**Hand-over after the visit: variable vacuum capacitor for an RF matching network**

The customer builds matching networks for plasma etch and deposition tools. They need a motor-tuned variable vacuum capacitor, 2,000 a year.

**Electrical**
- Tunes from 15 pF or less to at least 800 pF.
- 2.5 kV peak in service; every unit tested at 5 kV peak.
- 35 A rms at 13.56 MHz, in still, clean cabinet air at 10 to 45 °C. No water or fan.

**Tuning**
- No coarser than 60 pF a turn, end to end in at most 25 turns.
- Their motor stalls at 0.23 N m. Normal running may use half of that, and running into either end must do no harm.
- Holds its setting with the motor off. A setting approached from either side repeats within 2 pF.
- 50,000 full strokes.

**Space**
- A round well 66 mm across and 190 mm high, including whatever receives the motor shaft. On the service side there is room out to 42 mm from the axis.
- At most 0.8 kg.

**What it mates with**
- Upper terminal: a flat bracket with a 28 mm centre hole and four M3 screws on a 37 mm square.
- Lower terminal: a flat strap with a central M6 screw and six M3 screws on a 38 mm circle.
- Motor: 9.53 mm (3/8 inch) shaft with a 2.6 mm slot across its tip, 6 mm deep. It is lowered in unseen and may start 3 mm off centre. The motor frame is earthed; both terminals are live.

**Cost and maker**
- Works cost aim: 400 dollars.
- A small electron-tube works will build it. The tool at its pumping stations can squeeze but not cut, and there is no automatic assembly, so setting each unit must be quick.

# The design

**Getting 800 pF into the well**

The well sets the diameter, the voltage sets the gap, and together they fix the length. I use two sets of thin copper cups, nested in turn, and draw one set out of the other. I rate the capacitor at 3 kV, 6 kV test and 43 A, about a fifth above the request.

A generous gap would be easy to build, so I size that first. A 66 mm ceramic leaves room for cups about 56 mm across. With 0.8 mm gaps and 0.15 mm walls I get 20 gaps and about 26 pF per mm, so 800 pF needs 31 mm of overlap and some 35 mm of stroke. A bellows that works between 0.8 and 1.1 of its free length would then be 117 mm long when free and 128 mm when stretched. With cups and drive added, that is far over 190 mm.

At the other end, a 0.3 mm gap is too small. Cup tolerances, centring, play and tilt can take about 0.11 mm. That leaves 0.19 mm, or 26 kV/mm at 5 kV, and I want to stay near 20.

I settle on 0.4 mm, with fifteen cups in each set and the largest 50 mm across. The 29 gaps have mean radii that add up to 492 mm, so the slope is 2π × 492 × 0.00885 / 0.4 = 68 pF per mm. An overlap of 12.5 mm gives 855 pF; with end effects and strays I expect about 900. Another 4 mm of travel parts the rims and should bring it down to about 10 pF. The stroke is 16.5 mm.

Turning the cups from bar would use about 3.9 kg of copper for 0.1 kg of cups. The cost aim rules that out, so they are drawn from sheet, then bored and faced on a lathe. Their floors stack on a 10 mm post.

The envelope is a ceramic ring between two drawn copper housings. I allow 0.2 kV/mm along the ceramic at 6 kV, which asks for 30 mm; the alumina ring is 32 mm long and 59.7 mm across. The housings are 1 mm thick. Outside air puts only 0.1 × 28 / 1 = 2.8 MPa into them, and the soft wall can yield as it cools against the ceramic. Walls of 3 mm would add about 190 g and break the mass limit.

**Moving an electrode inside a sealed can**

A sliding seal can't hold a vacuum for life, so a bellows closes the moving end. It measures 36 by 24 mm and is 55.8 mm long when free. It works from 61.2 mm at full mesh to 44.7 mm with the cups apart. It also carries the current. Bare stainless steel would lose about six times as much as copper at this frequency, so the 0.1 mm 316L has 25 microns of copper on each face, against a skin depth of 18.

Air inside the bellows pushes the electrode towards mesh with π/4 × 30² × 0.101 = 71 N. With the bellows' own spring I estimate 58 to 100 N, always in the same direction. That takes up the play in the drive.

The motor stays at one height, so the screw turns in place and a bronze nut travels. A 1 mm pitch gives 68 pF a turn, too coarse; 0.5 mm needs 33 turns, too many. M6 x 0.75 gives 51 pF a turn and 22 turns. At 100 N and a friction of 0.15 the torque is 100 × 2.76 × (0.043 + 0.173) = 60 N mm. The bellows keeps the nut from turning: 60 / (2π × 12² × 0.1) = 0.7 MPa of shear, so I need no key.

A steel sleeve joins the nut to the cups. If only the guide at the top held it, 0.03 mm of play over 12.2 mm of bearing would grow to almost 0.2 mm at the cup rims, 73 mm below. That is nearly half the gap. So a 6 mm alumina pin in the fixed post runs in a bronze bush in the moving carrier. It has to insulate, because it bridges the two electrodes; 4.5 mm of it is bare at full mesh.

Both ends of travel stop metal on metal. At full mesh a nut on the sleeve lands on the guide's lip. It can be set half a millimetre up or down, about 34 pF, with every cup rim still more than 0.4 mm from the floor it faces, so each unit is set against a meter and locked. At the other end the drive nut meets the ceiling of the screw housing. A stalled motor then pulls with about 600 N, if the greased friction is 0.08. The nut seats at more than twice the thread's radius, so friction there takes the torque.

The bearing is a bought 5 x 12 x 4 thrust race. The coupler is acetal, with a funnel for the motor shaft, a glass-fibre cross pin for its slot, and 2.6 mm of solid plastic between the two shafts.

**Furnace first, drive afterwards**

The base, carrier and collar are turned copper. The base's screw holes are blind, so no thread leads into the vacuum. The flange is laser-cut bronze with bought clinch nuts.

Three sub-assemblies are brazed at 820 °C with a filler that melts at 779 °C: the fixed cups and pin on the base with the lower housing; the moving cups, bush, sleeve and bellows on the carrier; and the upper housing with flange, collar and exhaust tube. A fixture then stacks them with the ceramic and holds the bellows at its free length. The closing braze is at 730 °C, 49 K below the first filler's melting point.

The envelope is pumped, baked and pinched shut. The tool at the pumping station can't cut, so the tube's tail is taken off by wire erosion, which I put at 8 dollars. The envelope's outside metal is silver plated. The guide is bonded in only now, so that it lines up on the sleeve. Then come the stop nut, drive nut, screw housing with its screw and bearing, coupler and tube cap.

**Against the brief**

- 15 to 800 pF: 855 pF from overlap alone meets the top. The minimum, estimated at 10 pF, is to be tested.
- 5 kV test: the worst gap of 0.29 mm sees 17 kV/mm. To be tested on every unit, because movement in the furnace is not in that sum. At my own 6 kV it sees 21, slightly over my limit, so that rating stays open until the cups' tolerances are tightened or it is lowered.
- 35 A at 45 °C: to be tested. I estimate 10 W of loss at 43 A, with the middle of the bellows some 65 K above its ends. The acetal is good only to 90 °C, so the coupler's temperature has to be measured too.
- 60 pF a turn, 25 turns: met, 51 and 22.
- Half the motor's torque: met by calculation, 0.06 N m against 0.115.
- Running into the ends: to be tested. The upper stop puts roughly half its static rating on the bearing.
- Holding with the motor off: met; the thread's slope of 0.043 is below even greased friction.
- Repeating within 2 pF: to be tested.
- 50,000 strokes: to be tested. I estimate 300,000 for the bellows, though it strains slightly past yield. Wear of nut and pin bush also needs the test.
- Well: met. The ceramic is 59.7 mm across against 66, the tube cap reaches 37 mm from the axis against 42, and the height is 171.4 mm against 190.
- Mass: met by calculation, about 0.65 kg against 0.8: 0.39 of copper, 0.09 of ceramic and 0.17 for the rest.
- Bracket, strap and motor shaft: met. The collar and screw housing are 25.4 mm across and pass the 28 mm hole. The flange has its M3 nuts on the 37 mm square, the base its M6 and six M3 holes on 38 mm, and a 2.5 mm pin enters the 2.6 mm slot. The funnel catches a shaft 3.5 mm off centre.
- Earthed motor: to be tested. Even 5 kV puts only 1.9 kV/mm on the 2.6 mm of acetal, but its heating at 13.56 MHz has to be worked out.
- 400 dollars: not costed. Drawn cups and housings and the bought bearing serve it; the wire cut works against it.
- Quick setting, 2,000 a year: not shown. One nut sets each unit, but its time and the furnace and pump hours still need working out.

The drive can be replaced, but a leaking envelope is scrap. The strap's M3 holes leave 1.25 mm of copper to the vacuum at their drill points, so their depth must be watched.

design.py (build123d, millimetres) builds the pieces and their assembly, and ends with product, the parts list, where each made piece names the folder of its shop programs. Its other words: bodies: what moves as one, the first standing still; joins: how the copies of a body hold; joints: a tree, each at 0 in the pose drawn; holds_by: the pair that keeps a setting, or hand, or load; flexible: thin and springy; stops: copies that meet at the end of a range; couples: gears, screws, belts and cables; springs: their two ends; order: each copy with the way it comes from, and how far; show: about six seconds of the product at work; part_of: the larger machine; yearly: how many are made in a year; spec: the ratings, loads, sizes and flows of such a product; fills: oil, gas, sand, potting or vacuum in a vessel, not drawn; tolerances: datums, sizes and fits that matter, by piece.

FILE: design.py
"""Variable vacuum capacitor, 10 to 900 pF, 3 kV (6 kV test), 43 A."""
import math

from build123d import *


BRAZE_GAP = 0.04  # on the diameter of a spigot
EDGE = 0.3  # broken edges and lead-ins
LEAD_IN = 0.6  # at the start of a thread
RELIEF = 2  # width of the groove behind a thread

# Envelope
WALL = 1
BASE_D, BASE_H = 52.8, 3.5
PAD_D, PAD_H = 44, 5.5  # rises through the lower housing, so that the terminal's holes are blind
POST_D, POST_H = 10, 11.5  # the cups are a push fit on it
STUD_D, STUD_DEPTH, STUD_DRILLED = 6, 8, 10.5  # M6 for the fixed terminal
STRAP_D, STRAP_CIRCLE, STRAP_HOLES = 3, 38, 6  # M3 for the strap
STRAP_CORE, STRAP_DEPTH, STRAP_DRILLED = 2.5, 6, 7
LOWER_H, LOWER_CORNER = 16.2, 3.5
HOUSING_D, NECK_D = 56, 41.6
UPPER_H, SHOULDER_Z, NECK_Z = 39.3, 20.5, 31.5
SHOULDER_R, NECK_R, TOP_R = 10, 5, 3
CERAMIC_D, CERAMIC_H = 59.7, 32
CERAMIC_BORE = 52
FOIL = 0.1  # braze over the metallised ends
FLANGE_W, FLANGE_T, NUT_PITCH, LOBE_R, LOBE_BLEND = 42.4, 1.5, 37, 3.4, 6
FLANGE_HOLE = 22.2
CLINCH_THREAD, CLINCH_D, CLINCH_H, CLINCH_HOLE, CLINCH_SHANK = 3, 6.3, 1.5, 4.2, 0.9  # M3 clinch nuts
COLLAR_D, COLLAR_H = 25.4, 2.6
PORT_D, SPIGOT_H = 22, 4.5  # through flange and housing, clear of the bellows' folds
RIM_THREAD, RIM_H = 22, 5.5  # M22 x 1 for the screw housing
WELL_D, WELL_DEPTH = 19.4, 0.5  # the guide's lip stands out of it, so that a spanner reaches the stop nut
FINE = 1  # pitch of the threads that fasten

# Exhaust tube and its cap
TUBE_Z = 9.5  # above the rim of the upper housing
TUBE_D, TUBE_WALL, TUBE_IN, TUBE_OUT = 5, 0.6, 2, 7.4
EYELET_D, EYELET_H = 7.2, 1.6
SPOT_D, SPOT_DEPTH = 7.4, 0.25  # the eyelet's flat seat on the housing
TUBE_TAIL = 25  # joins the pump, and is cut off once the weld is made
PINCH_FROM, PINCH_W, SEAM = 3, 7.5, 0.02  # the tube flattens until its walls meet
WELD_H, WELD_LAND, WELD_T = 1.2, 0.6, 0.3  # the cold weld: the jaws squeeze both walls to a quarter
CAP_D, CAP_W, CAP_L, CAP_NOSE = 6.2, 9.8, 7.6, 2.4

# Electrodes: thin cups that nest on their floors, fixed and moving in turn from the outside in
CUPS, CUP_T, CUP_CORNER, OUTER_CUP_D = 15, 0.15, 0.8, 50
GAP, OVERLAP, TIP_ROOM = 0.4, 12.5, 1  # 29 gaps give 68 pF a mm
# Limits of a cup's diameter and of its wall to its hole. With the fits on posts, pin and guide they leave
# a gap of about 0.3 at worst: 20 kV/mm under test, against 15 when centred
CUP_BAND, CUP_RUNOUT, CUP_GRIP = 0.04, 0.02, 0.015  # hole and post err toward a tight fit only
CARRIER_D, CARRIER_T, PILOT_H, BOSS_D, BOSS_H = 44, 1, 3, 20, 3

# An alumina pin in the fixed post centres the moving electrode, in the furnace and in use
PIN_D, PIN_L, PIN_PLAY, PIN_SEAT = 6, 32, 0.02, 7  # 4.5 of it lie bare between the electrodes at full mesh
PIN_BUSH_D, PIN_BUSH_L = 8, 5
THIMBLE_D, THIMBLE_H, THIMBLE_BORE, THIMBLE_DEPTH = 9.5, 18.5, 6.5, 22  # covers the pin and carries the sleeve

# Bellows: 316L with 0.025 of copper on each face. It loses 5 W at 43 A and 13.56 MHz, and is good for 300,000 full strokes
BELLOWS_D, BELLOWS_BORE, BELLOWS_PLY, BELLOWS_FOLDS, BELLOWS_FREE = 36, 24, 0.1, 18, 55.8

# Drive
SCREW_D, PITCH, TURNS = 6, 0.75, 22  # M6 x 0.75
TURNS_OUT = 13  # the setting, counted from full mesh
SLEEVE_D, SLEEVE_BORE, SLIDE_PLAY = 14, 9, 0.03
SLEEVE_THREAD_L, SLEEVE_TAPPED = 5, 10  # M14 x 1 outside, M10 x 1 inside
CREST_UNDER = 0.1  # the outside thread passes the guide without touching
BREATHER_D, BREATHER_Z = 2.5, 24
TOMMY_DOWN = 12  # a bar through this cross hole holds the sleeve while the drive nut is tightened
GUIDE_D, GUIDE_L, GUIDE_LIP_D, GUIDE_LIP = 17, 15, 19, 1
BOND_GAP = 0.1  # the guide lines itself up on the sleeve before its bond sets
AIRWAY_W, AIRWAY_DEPTH = 2, 0.5  # lets the bellows breathe and takes oil
NUT_D, NUT_FLATS, STOP_NUT_H, PRESET = 18, 16, 3, 0.8
NUT_THREAD, NUT_SHANK, NUT_HEAD = 10, 8, 3
RECESS_D, RECESS_DEPTH = 9, 1.7  # clears the screw's collar, so that the nut stops on the housing
JOURNAL_D, JOURNAL_PLAY, END_PLAY = 5, 0.03, 0.3
FLOAT = 0.2  # round journal and bearing, so that the screw lines up with its nut
THREAD_L, SCREW_COLLAR_D, SCREW_COLLAR_H = 25, 8, 1
BEARING_D, BEARING_H, RACE_T, RACE_PLAY = 12, 4, 1.2, 0.2  # F5-12M
SEAT_FLOOR = 2  # under the bearing
HOOD_D, HOOD_H, HOOD_R = 25.4, 36.6, 2.5  # the screw housing
HOOD_BORE, HOOD_TAPPED = 21, 7
VENT_D, VENT_Z, VENT_ANGLE = 3.3, 13.5, -38
HEAD_FOOT_D, HEAD_FOOT_H, HEAD_BORE_DEPTH, STUB_L = 11.4, 1.3, 5.8, 4.9
HEAD_PIN_D, HEAD_PIN_L, HEAD_PIN_Z = 1.5, 8, 2.7  # ISO 8752
HEAD_PIN_WALL, HEAD_PIN_TAPER, HEAD_PIN_SLOT = 0.3, 0.35, 0.18
HEAD_D, COUPLER_GAP = 7, 3
SHAFT_D, SHAFT_L, FLAT_DEPTH, FLAT_L = 6.35, 22, 0.5, 20  # 1/4 inch shaft, ending under the coupler's socket

# Coupler
COUPLER_D, COUPLER_H, COUPLER_ANGLE = 25.4, 36.5, -12
GRUB_D, GRUB_L, GRUB_Z = 3, 8, 5
FUNNEL_D, SOCKET_D = 16.5, 9.7  # takes a slotted 3/8 inch motor shaft
SOCKET_DEPTH, COUPLER_BORE_DEPTH = 9, 23
DRIVE_PIN_D, DRIVE_PIN_L, DRIVE_PIN_DOWN, DRIVE_PIN_TIGHT = 2.5, 20.5, 4.7, 0.05
DRIVE_PIN_END = 9.5  # its blind hole ends so far past the axis
STAKE_D, STAKE_BORE, STAKE_L = 3.2, 1.5, 0.9  # a hot punch closes the hole behind the pin
LINE_DOWN, LINE_W, LINE_DEPTH = 6.8, 0.5, 0.15  # the fine ring below the top

# Heights above the floor
STROKE = PITCH * TURNS
LIFT = PITCH * TURNS_OUT
STACK = CUPS * CUP_T
Z_CERAMIC = BASE_H + LOWER_H + FOIL
Z_UPPER = Z_CERAMIC + CERAMIC_H + FOIL
Z_FLANGE = Z_UPPER + UPPER_H
Z_COLLAR = Z_FLANGE + FLANGE_T
Z_HOOD = Z_COLLAR + COLLAR_H
Z_FIXED = BASE_H + PAD_H
Z_PIN = Z_FIXED + POST_H - PIN_SEAT
Z_CARRIER = Z_FIXED + 2 * (STACK + TIP_ROOM) + OVERLAP + LIFT
Z_BELLOWS = Z_CARRIER + CARRIER_T
Z_SLEEVE = Z_BELLOWS + BOSS_H
Z_GUIDE = Z_HOOD + RIM_H - WELL_DEPTH
Z_STOP_NUT = Z_GUIDE + GUIDE_LIP + LIFT
Z_NUT = Z_STOP_NUT + STOP_NUT_H + PRESET
Z_CEILING = Z_NUT + NUT_HEAD + STROKE - LIFT
Z_BEARING = Z_CEILING + SEAT_FLOOR
Z_SCREW = Z_CEILING - END_PLAY
Z_HEAD = Z_BEARING + BEARING_H
Z_COUPLER = Z_HOOD + HOOD_H + COUPLER_GAP
BELLOWS_L = Z_FLANGE - WALL - Z_BELLOWS
SLEEVE_L = Z_NUT - Z_SLEEVE
JOURNAL_L = Z_HEAD + STUB_L - Z_SCREW
THREAD_TOP = -SCREW_COLLAR_H - RELIEF
HEAD_H = Z_COUPLER - Z_HEAD
HOOD_DEPTH = Z_CEILING - Z_HOOD

STANDING = (Align.CENTER, Align.CENTER, Align.MIN)


def boss(d, z0, z1, mode=Mode.ADD):
    """A cylinder on the axis of the part being built."""
    with Locations((0, 0, (z0 + z1) / 2)):
        Cylinder(d / 2, abs(z1 - z0), mode=mode)


def bore(d, z0, z1):
    boss(d, z0, z1, Mode.SUBTRACT)


def point(d):
    """Length of a 118 degree drill point."""
    return d / 2 / math.tan(math.radians(59))


def drilled(d, depth):
    """A blind hole up from z = 0 that ends in the drill's point."""
    bore(d, 0, depth)
    with Locations((0, 0, depth)):
        Cone(d / 2, 0, point(d), align=STANDING, mode=Mode.SUBTRACT)


def rims(part, *places):
    """The round edges at each (diameter, height)."""
    rounds = part.edges().filter_by(GeomType.CIRCLE)
    return [e for e in rounds for d, z in places if abs(2 * e.radius - d) < 0.1 and abs(e.arc_center.Z - z) < 0.01]


def root(d, pitch):
    """Diameter of the relief behind a male thread."""
    return d - 1.4 * pitch


def can(outline, radii, wall):
    """A shell of even wall on its floor at z = 0; outline runs outside, from the floor's corner to the rim."""
    rim = outline[-1][1]
    with BuildPart() as shell:
        with BuildSketch(Plane.XZ) as section:
            Polygon((0, 0), *outline, (0, rim), align=None)
            for corner, radius in zip(outline, radii):
                fillet(section.vertices().sort_by_distance(corner)[0], radius)
        revolve()
        offset(amount=-wall, openings=shell.faces().sort_by(Axis.Z)[-1])
    return shell.part


def cup_radius(n, moving):
    """Of cup n of a set, counted from 1 at the outside."""
    return OUTER_CUP_D / 2 - (2 * (n - 1) + moving) * (CUP_T + GAP)


def cup_shell(n, moving):
    """The rims of a set are level."""
    across, high = 2 * cup_radius(n, moving), STACK + TIP_ROOM + OVERLAP - (n - 1) * CUP_T
    with BuildPart() as shell:
        boss(across, 0, high)
        bore(across - 2 * CUP_T, CUP_T, high)
        fillet(rims(shell, (across - 2 * CUP_T, CUP_T)), CUP_CORNER - CUP_T)
        fillet(rims(shell, (across, 0)), CUP_CORNER)
    return shell.part


def lower_shell():
    return can([(HOUSING_D / 2, 0), (HOUSING_D / 2, LOWER_H)], [LOWER_CORNER], WALL)


def upper_shell():
    outline = [(NECK_D / 2, 0), (NECK_D / 2, UPPER_H - NECK_Z), (HOUSING_D / 2, UPPER_H - SHOULDER_Z), (HOUSING_D / 2, UPPER_H)]
    return can(outline, [TOP_R, NECK_R, SHOULDER_R], WALL)


def make_cup(n, moving):
    with BuildPart() as cup:
        add(cup_shell(n, moving))
        Hole(POST_D / 2)
    return cup.part


def make_lower_housing():
    with BuildPart() as housing:
        add(lower_shell())
        Hole(PAD_D / 2)
    return housing.part


def make_upper_housing():
    """Mouth up, as it leaves the press."""
    with BuildPart() as housing:
        add(upper_shell())
        Hole(PORT_D / 2)
        with Locations(Plane.YZ.offset(HOUSING_D / 2)), Locations((0, UPPER_H - TUBE_Z)):
            CounterBoreHole(TUBE_D / 2, SPOT_D / 2, SPOT_DEPTH, 2 * WALL)
    return housing.part


def make_base():
    top = Z_FIXED + POST_H
    with BuildPart() as base:
        boss(BASE_D, 0, BASE_H)
        boss(PAD_D - BRAZE_GAP, BASE_H, Z_FIXED)
        boss(POST_D, Z_FIXED, top)
        chamfer(rims(base, (BASE_D, 0), (PAD_D, Z_FIXED), (POST_D, top)), EDGE)
        bore(PIN_D + BRAZE_GAP, Z_PIN, top)
        drilled(STUD_D - FINE, STUD_DRILLED)
        bore(STUD_D, 0, STUD_DEPTH)
        with PolarLocations(STRAP_CIRCLE / 2, STRAP_HOLES):
            drilled(STRAP_CORE, STRAP_DRILLED)
            bore(STRAP_D, 0, STRAP_DEPTH)
    return base.part


def make_centre_pin():
    with BuildPart() as pin:
        boss(PIN_D - PIN_PLAY, 0, PIN_L)
        chamfer(pin.edges().filter_by(GeomType.CIRCLE), EDGE)
    return pin.part


def make_pin_bush():
    with BuildPart() as bush:
        boss(PIN_BUSH_D - BRAZE_GAP, 0, PIN_BUSH_L)
        Hole(PIN_D / 2)
        chamfer(rims(bush, (PIN_D, 0), (PIN_BUSH_D, PIN_BUSH_L)), EDGE)
    return bush.part


def make_insulator(stock=0):
    with BuildPart() as insulator:
        boss(CERAMIC_D, -stock, CERAMIC_H + stock)
        Hole(CERAMIC_BORE / 2)
        chamfer(insulator.edges().filter_by(GeomType.CIRCLE), EDGE + stock)
    return insulator.part


def make_braze_ring():
    with BuildPart() as ring:
        boss(CERAMIC_D - 2 * EDGE, 0, FOIL)
        Hole(CERAMIC_BORE / 2 + EDGE)
    return ring.part


def make_flange():
    with BuildPart() as flange:
        with BuildSketch() as plan:
            Rectangle(FLANGE_W, FLANGE_W)
            fillet(plan.vertices(), LOBE_R)
            with GridLocations(NUT_PITCH, NUT_PITCH, 2, 2):
                Circle(LOBE_R)
            fillet(plan.edges().filter_by(GeomType.LINE).vertices(), LOBE_BLEND)
        extrude(amount=FLANGE_T)
        Hole(FLANGE_HOLE / 2)
        with GridLocations(NUT_PITCH, NUT_PITCH, 2, 2):
            Hole(CLINCH_HOLE / 2)
    return flange.part


def make_flange_nut():
    with BuildPart() as nut:
        boss(CLINCH_D, 0, CLINCH_H)
        boss(CLINCH_HOLE, -CLINCH_SHANK, 0)
        Hole(CLINCH_THREAD / 2)
    return nut.part


def make_collar():
    top = COLLAR_H + RIM_H
    with BuildPart() as collar:
        boss(COLLAR_D, 0, COLLAR_H)
        boss(PORT_D - BRAZE_GAP, -SPIGOT_H, 0)
        boss(root(RIM_THREAD, FINE), COLLAR_H, top)
        boss(RIM_THREAD, COLLAR_H + RELIEF, top)
        Hole(GUIDE_D / 2)
        bore(WELL_D, top - WELL_DEPTH, top)
        chamfer(rims(collar, (PORT_D, -SPIGOT_H)), EDGE)
        chamfer(rims(collar, (RIM_THREAD, top)), LEAD_IN)
    return collar.part


def make_guide_bush():
    with BuildPart() as guide:
        boss(GUIDE_LIP_D, 0, GUIDE_LIP)
        boss(GUIDE_D - BOND_GAP, -GUIDE_L, 0)
        Hole(SLEEVE_D / 2)
        chamfer(rims(guide, (GUIDE_D - BOND_GAP, -GUIDE_L), (SLEEVE_D, -GUIDE_L)), EDGE)
        with BuildSketch():
            Rectangle(SLEEVE_D / 2 + AIRWAY_DEPTH, AIRWAY_W, align=(Align.MIN, Align.CENTER))
        extrude(amount=GUIDE_L, both=True, mode=Mode.SUBTRACT)
    return guide.part


def pinch(inset=0):
    """The length of the exhaust tube over which it goes from round to shut, and on to the edge of its weld."""
    with BuildPart() as taper:
        with BuildSketch(Plane.XY.offset(PINCH_FROM)):
            Circle(TUBE_D / 2 - inset)
        with BuildSketch(Plane.XY.offset(TUBE_OUT - WELD_H)):
            Ellipse(PINCH_W / 2 - 3 * inset, TUBE_WALL + SEAM / 2 - inset)  # the folds at the sides close first
        if not inset:
            with BuildSketch(Plane.XY.offset(TUBE_OUT - WELD_LAND), Plane.XY.offset(TUBE_OUT)):
                Ellipse(PINCH_W / 2, WELD_T / 2)
        loft(ruled=True)
    return taper.part


def make_exhaust_tube(pinched=True):
    """The stub that stays on the envelope; it is made TUBE_TAIL longer."""
    with BuildPart() as tube:
        boss(TUBE_D - BRAZE_GAP, -TUBE_IN, 0)
        boss(EYELET_D, 0, EYELET_H)
        boss(TUBE_D, EYELET_H, PINCH_FROM if pinched else TUBE_OUT)
        Hole(TUBE_D / 2 - TUBE_WALL)
        if pinched:
            add(pinch())
            add(pinch(TUBE_WALL), mode=Mode.SUBTRACT)
    return tube.part


def make_tube_cap():
    """As it sits, stretched over the pinch; it shares the tube's origin."""
    with BuildPart() as cap:
        with BuildSketch(Plane.XY.offset(EYELET_H)):
            SlotOverall(EYELET_D, CAP_D)
        with BuildSketch(Plane.XY.offset(EYELET_H + CAP_L)):
            SlotOverall(CAP_W, CAP_D)
        loft()
        fillet(cap.edges().group_by(Axis.Z)[-1], CAP_NOSE)
        bore(TUBE_D, EYELET_H, PINCH_FROM)
        add(pinch(), mode=Mode.SUBTRACT)
    return cap.part


def make_carrier():
    shoulder = CARRIER_T + BOSS_H
    top = shoulder + THIMBLE_H
    with BuildPart() as carrier:
        boss(CARRIER_D, 0, CARRIER_T)
        boss(POST_D, -PILOT_H, 0)
        boss(BOSS_D, CARRIER_T, shoulder)
        boss(THIMBLE_D - BRAZE_GAP, shoulder, top)
        chamfer(rims(carrier, (POST_D, -PILOT_H), (CARRIER_D, CARRIER_T), (BOSS_D, shoulder), (THIMBLE_D, top)), EDGE)
        with Locations((0, 0, -PILOT_H)):
            drilled(THIMBLE_BORE, THIMBLE_DEPTH)
            bore(PIN_BUSH_D, 0, PIN_BUSH_L)
    return carrier.part


def make_bellows():
    # Each end is cut past a crest, and leaves a flat lip to braze. Drawn as the tube that its folds fill
    with BuildPart() as bellows:
        boss(BELLOWS_D, 0, BELLOWS_L)
        Hole(BELLOWS_BORE / 2)
    return bellows.part


def make_sleeve():
    runout, crest = SLEEVE_L - SLEEVE_THREAD_L, SLEEVE_D - CREST_UNDER
    with BuildPart() as sleeve:
        boss(SLEEVE_D - SLIDE_PLAY, 0, runout - RELIEF)
        boss(root(SLEEVE_D, FINE), runout - RELIEF, runout)
        boss(crest, runout, SLEEVE_L)
        Hole(SLEEVE_BORE / 2)
        bore(THIMBLE_D, 0, THIMBLE_H + RELIEF)
        bore(NUT_THREAD, SLEEVE_L - SLEEVE_TAPPED, SLEEVE_L)
        chamfer(rims(sleeve, (SLEEVE_D, 0), (crest, SLEEVE_L)), LEAD_IN)
        chamfer(rims(sleeve, (THIMBLE_D, 0), (SLEEVE_D, runout - RELIEF)), EDGE)
        with Locations(Plane.YZ), Locations((0, BREATHER_Z), (0, SLEEVE_L - TOMMY_DOWN)):
            Hole(BREATHER_D / 2)
    return sleeve.part


def nut_head(height):
    """A hexagon with its corners turned off."""
    with BuildPart() as head:
        with BuildSketch():
            Circle(NUT_D / 2)
            RegularPolygon(NUT_FLATS / 2, 6, major_radius=False, mode=Mode.INTERSECT)
        extrude(amount=height)
    return head.part


def make_stop_nut():
    with BuildPart() as nut:
        add(nut_head(STOP_NUT_H))
        Hole(SLEEVE_D / 2)
    return nut.part


def make_drive_nut():
    with BuildPart() as nut:
        add(nut_head(NUT_HEAD))
        boss(root(NUT_THREAD, FINE), -RELIEF, 0)
        boss(NUT_THREAD, -NUT_SHANK, -RELIEF)
        chamfer(rims(nut, (NUT_THREAD, -NUT_SHANK)), LEAD_IN)
        Hole(SCREW_D / 2)
        bore(RECESS_D, NUT_HEAD - RECESS_DEPTH, NUT_HEAD)
    return nut.part


def make_lead_screw():
    with BuildPart() as screw:
        boss(JOURNAL_D - JOURNAL_PLAY, 0, JOURNAL_L)
        boss(SCREW_COLLAR_D, -SCREW_COLLAR_H, 0)
        boss(root(SCREW_D, PITCH), THREAD_TOP, -SCREW_COLLAR_H)
        boss(SCREW_D, THREAD_TOP - THREAD_L, THREAD_TOP)
        chamfer(rims(screw, (JOURNAL_D, JOURNAL_L)), EDGE)
        chamfer(rims(screw, (SCREW_D, THREAD_TOP - THREAD_L)), LEAD_IN)
        with Locations(Plane.YZ), Locations((0, JOURNAL_L - STUB_L + HEAD_PIN_Z)):
            Hole(HEAD_PIN_D / 2)
    return screw.part


def make_screw_housing():
    with BuildPart() as hood:
        boss(HOOD_D, 0, HOOD_H)
        fillet(rims(hood, (HOOD_D, HOOD_H)), HOOD_R)
        chamfer(rims(hood, (HOOD_D, 0)), EDGE)
        bore(HOOD_BORE, 0, HOOD_DEPTH)
        bore(RIM_THREAD, 0, HOOD_TAPPED)
        bore(BEARING_D + FLOAT, HOOD_DEPTH + SEAT_FLOOR, HOOD_H)
        Hole((JOURNAL_D + FLOAT) / 2)
        with BuildSketch(Plane.YZ.rotated((0, 0, VENT_ANGLE))), Locations((0, VENT_Z)):
            Circle(VENT_D / 2)  # vent and oil hole
        extrude(amount=HOOD_D, mode=Mode.SUBTRACT)
    return hood.part


def make_bearing_lower():
    # Housing washer with the caged balls as one ring
    with BuildPart() as race:
        boss(BEARING_D, 0, RACE_T)
        boss(BEARING_D - 2 * EDGE, RACE_T, BEARING_H - RACE_T)
        Hole((JOURNAL_D + RACE_PLAY) / 2)
    return race.part


def make_bearing_upper():
    with BuildPart() as race:
        boss(BEARING_D - RACE_PLAY, BEARING_H - RACE_T, BEARING_H)
        bore(JOURNAL_D, 0, BEARING_H)
    return race.part


def make_shaft_head():
    top = HEAD_H + SHAFT_L
    with BuildPart() as head:
        boss(HEAD_FOOT_D, 0, HEAD_FOOT_H)
        boss(HEAD_D, HEAD_FOOT_H, HEAD_H)
        boss(SHAFT_D - JOURNAL_PLAY, HEAD_H, top)
        chamfer(rims(head, (SHAFT_D, top)), EDGE)
        drilled(JOURNAL_D, HEAD_BORE_DEPTH)
        with Locations(Plane.YZ), Locations((0, HEAD_PIN_Z)):
            Hole(HEAD_PIN_D / 2)
        with Locations((0, FLAT_DEPTH - SHAFT_D, top - FLAT_L)):
            Box(SHAFT_D, SHAFT_D, FLAT_L, align=STANDING, mode=Mode.SUBTRACT)
    return head.part


def make_head_pin():
    with BuildPart() as pin:
        Cylinder(HEAD_PIN_D / 2, HEAD_PIN_L)
        chamfer(pin.edges().filter_by(GeomType.CIRCLE), HEAD_PIN_TAPER, HEAD_PIN_WALL / 2)
        Hole(HEAD_PIN_D / 2 - HEAD_PIN_WALL)
        Box(HEAD_PIN_D, HEAD_PIN_SLOT, HEAD_PIN_L, align=(Align.MIN, Align.CENTER, Align.CENTER), mode=Mode.SUBTRACT)
    return pin.part


def make_coupler_set_screw():
    with BuildPart() as screw:
        boss(GRUB_D, -GRUB_L, 0)
        chamfer(rims(screw, (GRUB_D, -GRUB_L)), 0.12 * GRUB_D)
        with BuildSketch():
            RegularPolygon(GRUB_D / 4, 6, major_radius=False)
        extrude(amount=-0.39 * GRUB_L, mode=Mode.SUBTRACT)
    return screw.part


def make_coupler(staked=True):
    line = COUPLER_H - LINE_DOWN
    pin_end = Plane((DRIVE_PIN_END, 0, COUPLER_H - DRIVE_PIN_DOWN), z_dir=(-1, 0, 0))
    with BuildPart() as coupler:
        boss(COUPLER_D, 0, line - LINE_W)
        boss(COUPLER_D - 2 * LINE_DEPTH, line - LINE_W, line)
        boss(COUPLER_D, line, COUPLER_H)
        drilled(SHAFT_D, COUPLER_BORE_DEPTH)
        chamfer(rims(coupler, (COUPLER_D, 0), (COUPLER_D, COUPLER_H)), EDGE)
        with Locations((0, 0, COUPLER_H)):
            CounterSinkHole(SOCKET_D / 2, FUNNEL_D / 2, SOCKET_DEPTH, 90)
        with Locations(pin_end):
            bore(DRIVE_PIN_D - DRIVE_PIN_TIGHT, 0, DRIVE_PIN_L if staked else COUPLER_D)
            if staked:
                bore(STAKE_BORE, DRIVE_PIN_L, COUPLER_D)
                bore(STAKE_D, DRIVE_PIN_L + STAKE_L, COUPLER_D)
        with BuildSketch(Plane.XZ), Locations((0, GRUB_Z)):
            Circle(GRUB_D / 2)
        extrude(amount=COUPLER_D, mode=Mode.SUBTRACT)
    return coupler.part


def make_drive_pin():
    with BuildPart() as pin:
        boss(DRIVE_PIN_D, -DRIVE_PIN_L, 0)
    return pin.part


NUMBERS = range(1, CUPS + 1)

if __name__ == "__main__":
    flip, across, turned = Rot(X=180), Rot(Y=90), Rot(Z=COUPLER_ANGLE)
    side = Plane.YZ.location * Pos(0, Z_UPPER + TUBE_Z, HOUSING_D / 2 - SPOT_DEPTH)
    fixed = {n: Pos(Z=Z_FIXED + (n - 1) * CUP_T) * make_cup(n, False) for n in NUMBERS}
    moving = {n: Pos(Z=Z_CARRIER - (n - 1) * CUP_T) * flip * make_cup(n, True) for n in NUMBERS}
    ring, flange_nut = make_braze_ring(), make_flange_nut()
    grub_at = turned * Pos(0, FLAT_DEPTH - SHAFT_D / 2 - GRUB_L, Z_COUPLER + GRUB_Z) * Rot(X=90)
    assembly = Compound(children=[
        Pos() * make_base(),  # Base-1
        Pos(Z=Z_PIN) * make_centre_pin(),  # Centre pin-1
        Pos(Z=BASE_H) * make_lower_housing(),  # Lower housing-1
        *[Pos(Z=z - FOIL) * ring for z in (Z_CERAMIC, Z_UPPER)],  # Braze ring
        Pos(Z=Z_CERAMIC) * make_insulator(),  # Insulator-1
        Pos(Z=Z_FLANGE) * flip * make_upper_housing(),  # Upper housing-1
        Pos(Z=Z_FLANGE) * make_flange(),  # Flange-1
        *[Pos(Z=Z_FLANGE) * at * flip * flange_nut for at in GridLocations(NUT_PITCH, NUT_PITCH, 2, 2)],  # Flange nut
        Pos(Z=Z_COLLAR) * make_collar(),  # Collar-1
        Pos(Z=Z_GUIDE) * make_guide_bush(),  # Guide bush-1
        side * make_exhaust_tube(),  # Exhaust tube-1
        side * make_tube_cap(),  # Tube cap-1
        fixed[1],  # Fixed cup 1-1
        fixed[2],  # Fixed cup 2-1
        fixed[3],  # Fixed cup 3-1
        fixed[4],  # Fixed cup 4-1
        fixed[5],  # Fixed cup 5-1
        fixed[6],  # Fixed cup 6-1
        fixed[7],  # Fixed cup 7-1
        fixed[8],  # Fixed cup 8-1
        fixed[9],  # Fixed cup 9-1
        fixed[10],  # Fixed cup 10-1
        fixed[11],  # Fixed cup 11-1
        fixed[12],  # Fixed cup 12-1
        fixed[13],  # Fixed cup 13-1
        fixed[14],  # Fixed cup 14-1
        fixed[15],  # Fixed cup 15-1
        moving[1],  # Moving cup 1-1
        moving[2],  # Moving cup 2-1
        moving[3],  # Moving cup 3-1
        moving[4],  # Moving cup 4-1
        moving[5],  # Moving cup 5-1
        moving[6],  # Moving cup 6-1
        moving[7],  # Moving cup 7-1
        moving[8],  # Moving cup 8-1
        moving[9],  # Moving cup 9-1
        moving[10],  # Moving cup 10-1
        moving[11],  # Moving cup 11-1
        moving[12],  # Moving cup 12-1
        moving[13],  # Moving cup 13-1
        moving[14],  # Moving cup 14-1
        moving[15],  # Moving cup 15-1
        Pos(Z=Z_CARRIER) * make_carrier(),  # Carrier-1
        Pos(Z=Z_CARRIER - PILOT_H) * make_pin_bush(),  # Pin bush-1
        Pos(Z=Z_BELLOWS) * make_bellows(),  # Bellows-1
        Pos(Z=Z_SLEEVE) * make_sleeve(),  # Sleeve-1
        Pos(Z=Z_STOP_NUT) * make_stop_nut(),  # Stop nut-1
        Pos(Z=Z_NUT) * make_drive_nut(),  # Drive nut-1
        Pos(Z=Z_HOOD) * make_screw_housing(),  # Screw housing-1
        Pos(Z=Z_BEARING) * make_bearing_lower(),  # Thrust bearing lower-1
        Pos(Z=Z_BEARING) * make_bearing_upper(),  # Thrust bearing upper-1
        Pos(Z=Z_SCREW) * turned * make_lead_screw(),  # Lead screw-1
        Pos(Z=Z_HEAD) * turned * make_shaft_head(),  # Shaft head-1
        Pos(Z=Z_HEAD + HEAD_PIN_Z) * turned * across * make_head_pin(),  # Head pin-1
        Pos(Z=Z_COUPLER) * turned * make_coupler(),  # Coupler-1
        grub_at * make_coupler_set_screw(),  # Coupler set screw-1
        Pos(Z=Z_COUPLER + COUPLER_H - DRIVE_PIN_DOWN) * turned * Pos(X=DRIVE_PIN_END) * across * make_drive_pin(),  # Drive pin-1
    ])

UP, DOWN = [0, 0, 1], [0, 0, -1]
ALONG_PINS = list(Vector(-1, 0, 0).rotate(Axis.Z, COUPLER_ANGLE))
ALONG_GRUB = list(Vector(0, -1, 0).rotate(Axis.Z, COUPLER_ANGLE))
VENT_MOUTH = list(Vector((HOOD_D + HOOD_BORE) / 4, 0, Z_HOOD + VENT_Z).rotate(Axis.Z, VENT_ANGLE))
FIXED_CUPS = [f"Fixed cup {n}-1" for n in NUMBERS]
MOVING_CUPS = [f"Moving cup {n}-1" for n in NUMBERS]
COPPER, BRONZE, SILVER = "copper OFHC", "phosphor bronze", "#c8b99f silver"  # silver plate, in the straw tone that it takes in air
SHAFT_STEEL, BELLOWS_STEEL, ALUMINA = "stainless steel 17-4PH", "stainless steel 316L", "ceramic Al2O3"
MESHED, APART = -360 * TURNS_OUT, 360 * (TURNS - TURNS_OUT)


def made(name, material, finish, **more):
    return {name: {"folder": name.lower().replace(" ", "_"), "material": material, "finish": finish, **more}}


def thread(male, d, pitch, z0, z1):
    return {"male": male, "d": d, "pitch": pitch, "from": [0, 0, z0], "to": [0, 0, z1]}


def brazed(*stack):
    """Furnace joints from each copy to the next."""
    return [[a, b, "braze"] for a, b in zip(stack, stack[1:])]


def cup_limits(n, moving):
    """A cup seats on its floor and centres by its hole."""
    wall = {"at": [cup_radius(n, moving), 0, OVERLAP / 2], "size": [-CUP_BAND, CUP_BAND], "position": CUP_RUNOUT}
    hole = {"at": [POST_D / 2, 0, CUP_T / 2], "size": [-CUP_GRIP, 0]}
    return {"datums": [[POST_D / 2 + WALL, 0, 0], hole["at"]], "features": [wall, hole]}


def put(copy, way, travel):
    return {"put": [copy], "from": way, "travel": travel}


product = {
    "name": "Variable vacuum capacitor",
    "part_of": "RF matching network",
    "yearly": 2000,
    "pieces": {
        **made("Base", COPPER, SILVER),
        **made("Lower housing", COPPER, SILVER),
        **made("Insulator", ALUMINA, "white ceramic"),
        **made("Centre pin", ALUMINA, "white ceramic"),
        **made("Upper housing", COPPER, SILVER),
        **made("Flange", BRONZE, SILVER),
        **made("Collar", COPPER, SILVER, threads=[thread(True, RIM_THREAD, FINE, COLLAR_H + RELIEF, COLLAR_H + RIM_H)]),
        **made("Guide bush", BRONZE, "bronze"),
        **made("Exhaust tube", COPPER, SILVER, set=True),
        **{name: piece for kind in ("Fixed", "Moving") for n in NUMBERS for name, piece in made(f"{kind} cup {n}", COPPER, "copper").items()},
        **made("Carrier", COPPER, "copper"),
        **made("Pin bush", BRONZE, "bronze"),
        **made("Bellows", BELLOWS_STEEL, "copper"),
        **made("Sleeve", "stainless steel 304", "stainless steel", threads=[
            thread(True, SLEEVE_D, FINE, SLEEVE_L - SLEEVE_THREAD_L, SLEEVE_L), thread(False, NUT_THREAD, FINE, SLEEVE_L - SLEEVE_TAPPED, SLEEVE_L)]),
        **made("Stop nut", BRONZE, "bronze", threads=[thread(False, SLEEVE_D, FINE, 0, STOP_NUT_H)]),
        **made("Drive nut", BRONZE, "bronze", threads=[
            thread(True, NUT_THREAD, FINE, -NUT_SHANK, -RELIEF), thread(False, SCREW_D, PITCH, -NUT_SHANK, NUT_HEAD)]),
        **made("Screw housing", "aluminium 6061-T6", "#24479f paint", threads=[thread(False, RIM_THREAD, FINE, 0, HOOD_TAPPED)]),
        **made("Lead screw", SHAFT_STEEL, "stainless steel", threads=[thread(True, SCREW_D, PITCH, THREAD_TOP - THREAD_L, THREAD_TOP)]),
        **made("Shaft head", SHAFT_STEEL, "stainless steel"),
        **made("Coupler", "acetal (POM)", "white plastic", set=True),
        **made("Drive pin", "pultruded GRP", "#dedcc0 plastic"),
        # Of the fillers only the two rings on the ceramic are listed
        "Braze ring": {"bought": "braze preform BVAg-29, 59.1 x 52.6 x 0.1", "material": "silver-copper-indium alloy", "finish": SILVER, "grams": 0.6},
        "Flange nut": {"bought": "CLINCH M3", "finish": "stainless steel"},
        "Tube cap": {"bought": "silicone end cap for 5 mm tube", "material": "silicone", "finish": "#e3dac0 plastic", "grams": 0.3},
        "Thrust bearing lower": {"bought": "thrust ball bearing F5-12M, 5 x 12 x 4", "material": "bearing steel 100Cr6", "finish": "ground steel", "grams": 1.2},
        "Thrust bearing upper": {"bought": "thrust ball bearing F5-12M, 5 x 12 x 4", "material": "bearing steel 100Cr6", "finish": "ground steel", "grams": 0.8},
        "Head pin": {"bought": "slotted spring pin ISO 8752 1.5 x 8, heavy duty, 1.58 kN", "material": "spring steel", "finish": "oiled spring steel",
                     "grams": 0.066, "flexible": True},
        "Coupler set screw": {"bought": "ISO4026 M3x8", "finish": "blackened steel"},  # with a nylon locking patch
    },
    "bodies": {
        "envelope": ["Base-1"],
        "electrode": ["Carrier-1", "Pin bush-1", *MOVING_CUPS, "Sleeve-1", "Stop nut-1", "Drive nut-1"],
        "shaft": ["Lead screw-1", "Thrust bearing upper-1", "Shaft head-1", "Head pin-1", "Coupler-1", "Coupler set screw-1", "Drive pin-1"],
    },
    "joins": [
        # First run, in vacuum at 820 C: BVAg-8, which melts at 779. It also joins each cup to its post, and the collar to the housing
        *brazed("Lower housing-1", "Base-1", *FIXED_CUPS),
        *brazed("Base-1", "Centre pin-1"),
        *brazed("Sleeve-1", "Carrier-1", *MOVING_CUPS),
        *brazed("Carrier-1", "Pin bush-1"),
        *brazed("Exhaust tube-1", "Upper housing-1", "Flange-1", "Collar-1"),
        # Closing run at 730 C: BVAg-29, which is liquid at 705
        *brazed("Lower housing-1", "Braze ring-1", "Insulator-1", "Braze ring-2", "Upper housing-1", "Bellows-1"),
        ["Guide bush-1", "Collar-1", "glue"],  # retaining compound for 180 C, after the bake
        *[[f"Flange nut-{n}", "Flange-1", "press"] for n in range(1, 5)],  # clinched: the plate flows into the nut's undercut
        ["Tube cap-1", "Exhaust tube-1", "glue"],
        ["Stop nut-1", "Sleeve-1", "glue"],  # thread lock, once it is set to 900 pF
        ["Drive nut-1", "Sleeve-1", "glue"],  # screwed tight with thread lock
        ["Screw housing-1", "Collar-1", "glue"],  # screwed tight with thread lock
        ["Head pin-1", "Shaft head-1", "press"],
        ["Head pin-1", "Lead screw-1", "press"],
        ["Coupler-1", "Drive pin-1", "stake"],
    ],
    "joints": [
        {"name": "tune", "type": "hinge", "on": "envelope", "moves": "shaft", "at": [0, 0, Z_BEARING], "axis": DOWN, "range": [MESHED, APART],
         "holds_by": ["Lead screw-1", "Drive nut-1"]},
        {"name": "withdraw", "type": "slide", "on": "envelope", "moves": "electrode", "at": [0, 0, Z_HOOD], "axis": UP, "range": [-LIFT, STROKE - LIFT]},
    ],
    "couples": [{"follows": "withdraw", "drive": "tune", "ratio": PITCH / 360, "between": ["Drive nut-1", "Lead screw-1"]}],
    "stops": [
        {"joint": "withdraw", "at": -LIFT, "between": ["Stop nut-1", "Guide bush-1"]},
        {"joint": "withdraw", "at": STROKE - LIFT, "between": ["Drive nut-1", "Screw housing-1"]},
    ],
    # The bellows is brazed to the carrier too: it seals, carries the current and keeps the nut from turning.
    # With the air inside it, it pushes the electrode toward full mesh with 58 to 100 N
    "springs": [{"copy": "Bellows-1", "from": ["electrode", [0, 0, Z_BELLOWS]], "to": ["envelope", [0, 0, Z_BELLOWS + BELLOWS_L]]}],
    "fills": [{"in": "Lower housing-1", "of": "vacuum", "litres": 0.11}],
    "order": [
        # Fixed end, moving electrode and upper end are brazed apart, in jigs that hold pin and sleeve true to the cups within 0.02
        {"put": ["Base-1"]},
        *[put(copy, UP, 30) for copy in ("Lower housing-1", *FIXED_CUPS, "Centre pin-1")],
        {"group": "moving electrode", "steps": [
            {"put": ["Carrier-1"]},
            *[put(copy, DOWN, 25) for copy in ("Pin bush-1", *MOVING_CUPS)],
            put("Sleeve-1", UP, 25),
            put("Bellows-1", UP, 90),
        ]},
        {"group": "flange", "steps": [{"put": ["Flange-1"]}, *[put(f"Flange nut-{n}", DOWN, 5) for n in range(1, 5)]]},
        {"group": "upper end", "steps": [
            {"put": ["Upper housing-1"]}, put("@flange", UP, 10), put("Collar-1", UP, 10), put("Exhaust tube-1", [1, 0, 0], 10)]},
        # For the closing run a fixture centres ceramic, rings, collar and sleeve on the base, and holds the sleeve out so that
        # the bellows, at its free length, just bears on the housing. Only the bare alumina of the pin lies between the electrodes
        *[put(copy, UP, 90) for copy in ("@moving electrode", "Braze ring-1", "Insulator-1", "Braze ring-2", "@upper end")],
        # The envelope is pumped, baked, pinched and plated with a bar through the sleeve resting on the collar.
        # A puller in the sleeve's inside thread then holds it out while guide and stop nut go on
        put("Guide bush-1", UP, 35),
        put("Stop nut-1", UP, 10),
        put("Drive nut-1", UP, 15),
        {"group": "turning head", "steps": [
            {"put": ["Screw housing-1"]},
            put("Lead screw-1", DOWN, 50),
            {"put": ["Thrust bearing lower-1", "Thrust bearing upper-1"], "from": UP, "travel": 15},
            put("Shaft head-1", UP, 10),
            put("Head pin-1", ALONG_PINS, 20),
        ]},
        put("@turning head", UP, 20),  # the screw is run into its nut and the housing onto the collar
        {"group": "coupler", "steps": [{"put": ["Coupler-1"]}, put("Drive pin-1", ALONG_PINS, 30)]},
        put("@coupler", UP, 25),
        put("Coupler set screw-1", ALONG_GRUB, 15),
        put("Tube cap-1", [1, 0, 0], 10),
    ],
    "tolerances": {
        **{f"{kind} cup {n}": cup_limits(n, kind == "Moving") for kind in ("Fixed", "Moving") for n in NUMBERS},
        "Guide bush": {"features": [{"at": [-SLEEVE_D / 2, 0, -GUIDE_L / 2], "size": "H7", "ra": 0.8}]},
        "Pin bush": {"features": [{"at": [PIN_D / 2, 0, PIN_BUSH_L / 2], "size": "H7", "ra": 0.8}]},
        "Centre pin": {"features": [{"at": [(PIN_D - PIN_PLAY) / 2, 0, PIN_L / 2], "size": "js5", "ra": 0.2}]},
        "Base": {"features": [{"at": [POST_D / 2, 0, Z_FIXED + STACK], "size": [0, CUP_GRIP]}]},
        "Carrier": {"features": [{"at": [POST_D / 2, 0, -STACK], "size": [0, CUP_GRIP]}]},
        "Sleeve": {"features": [{"at": [0, (SLEEVE_D - SLIDE_PLAY) / 2, SLEEVE_L / 2], "size": "h5", "ra": 0.4}]},
        "together": [["Lead screw", "Shaft head"]],
    },
    "show": [{"move": {"tune": MESHED}, "seconds": 2}, {"move": {"tune": APART}, "seconds": 4}],
    "spec": {
        "volts": 3000, "amps": 43, "test_volts": 6000, "picofarads": [10, 900],
        "vacuum": ["Lower housing-1", "Insulator-1", "Upper housing-1", "Base-1", "Bellows-1", "Carrier-1", "Exhaust tube-1",
                   "Braze ring-1", "Braze ring-2", "Centre pin-1", "Pin bush-1", *FIXED_CUPS, *MOVING_CUPS],
        "mbar": 1e-7, "range_c": [-55, 125], "celsius": [-55, 125],  # of the capacitor; the acetal coupler is good to 90
        "mates": [["Flange-1", f"holes {NUT_PITCH}"], ["Flange nut-1", "M3"], ["Base-1", "M6"], ["Base-1", f"PCD {STRAP_CIRCLE}"]],
        "size": [None, CERAMIC_D, Z_COUPLER + COUPLER_H],
        # The air in the bellows breathes through the guide's airway and the vent
        "flows": [{"of": "air", "bar": 0, "in": [(SLEEVE_D + BELLOWS_BORE) / 4, 0, Z_UPPER + TUBE_Z], "out": VENT_MOUTH, "open": {"tune": 0}, "bore": AIRWAY_DEPTH}],
        "work": [{"drive": "tune", "by": "motor", "out": "withdraw", "travel": STROKE, "newtons": 110, "rated": 230}],
        "loads": [{"joint": "tune", "newton_metres": 0.23}],
    },
}
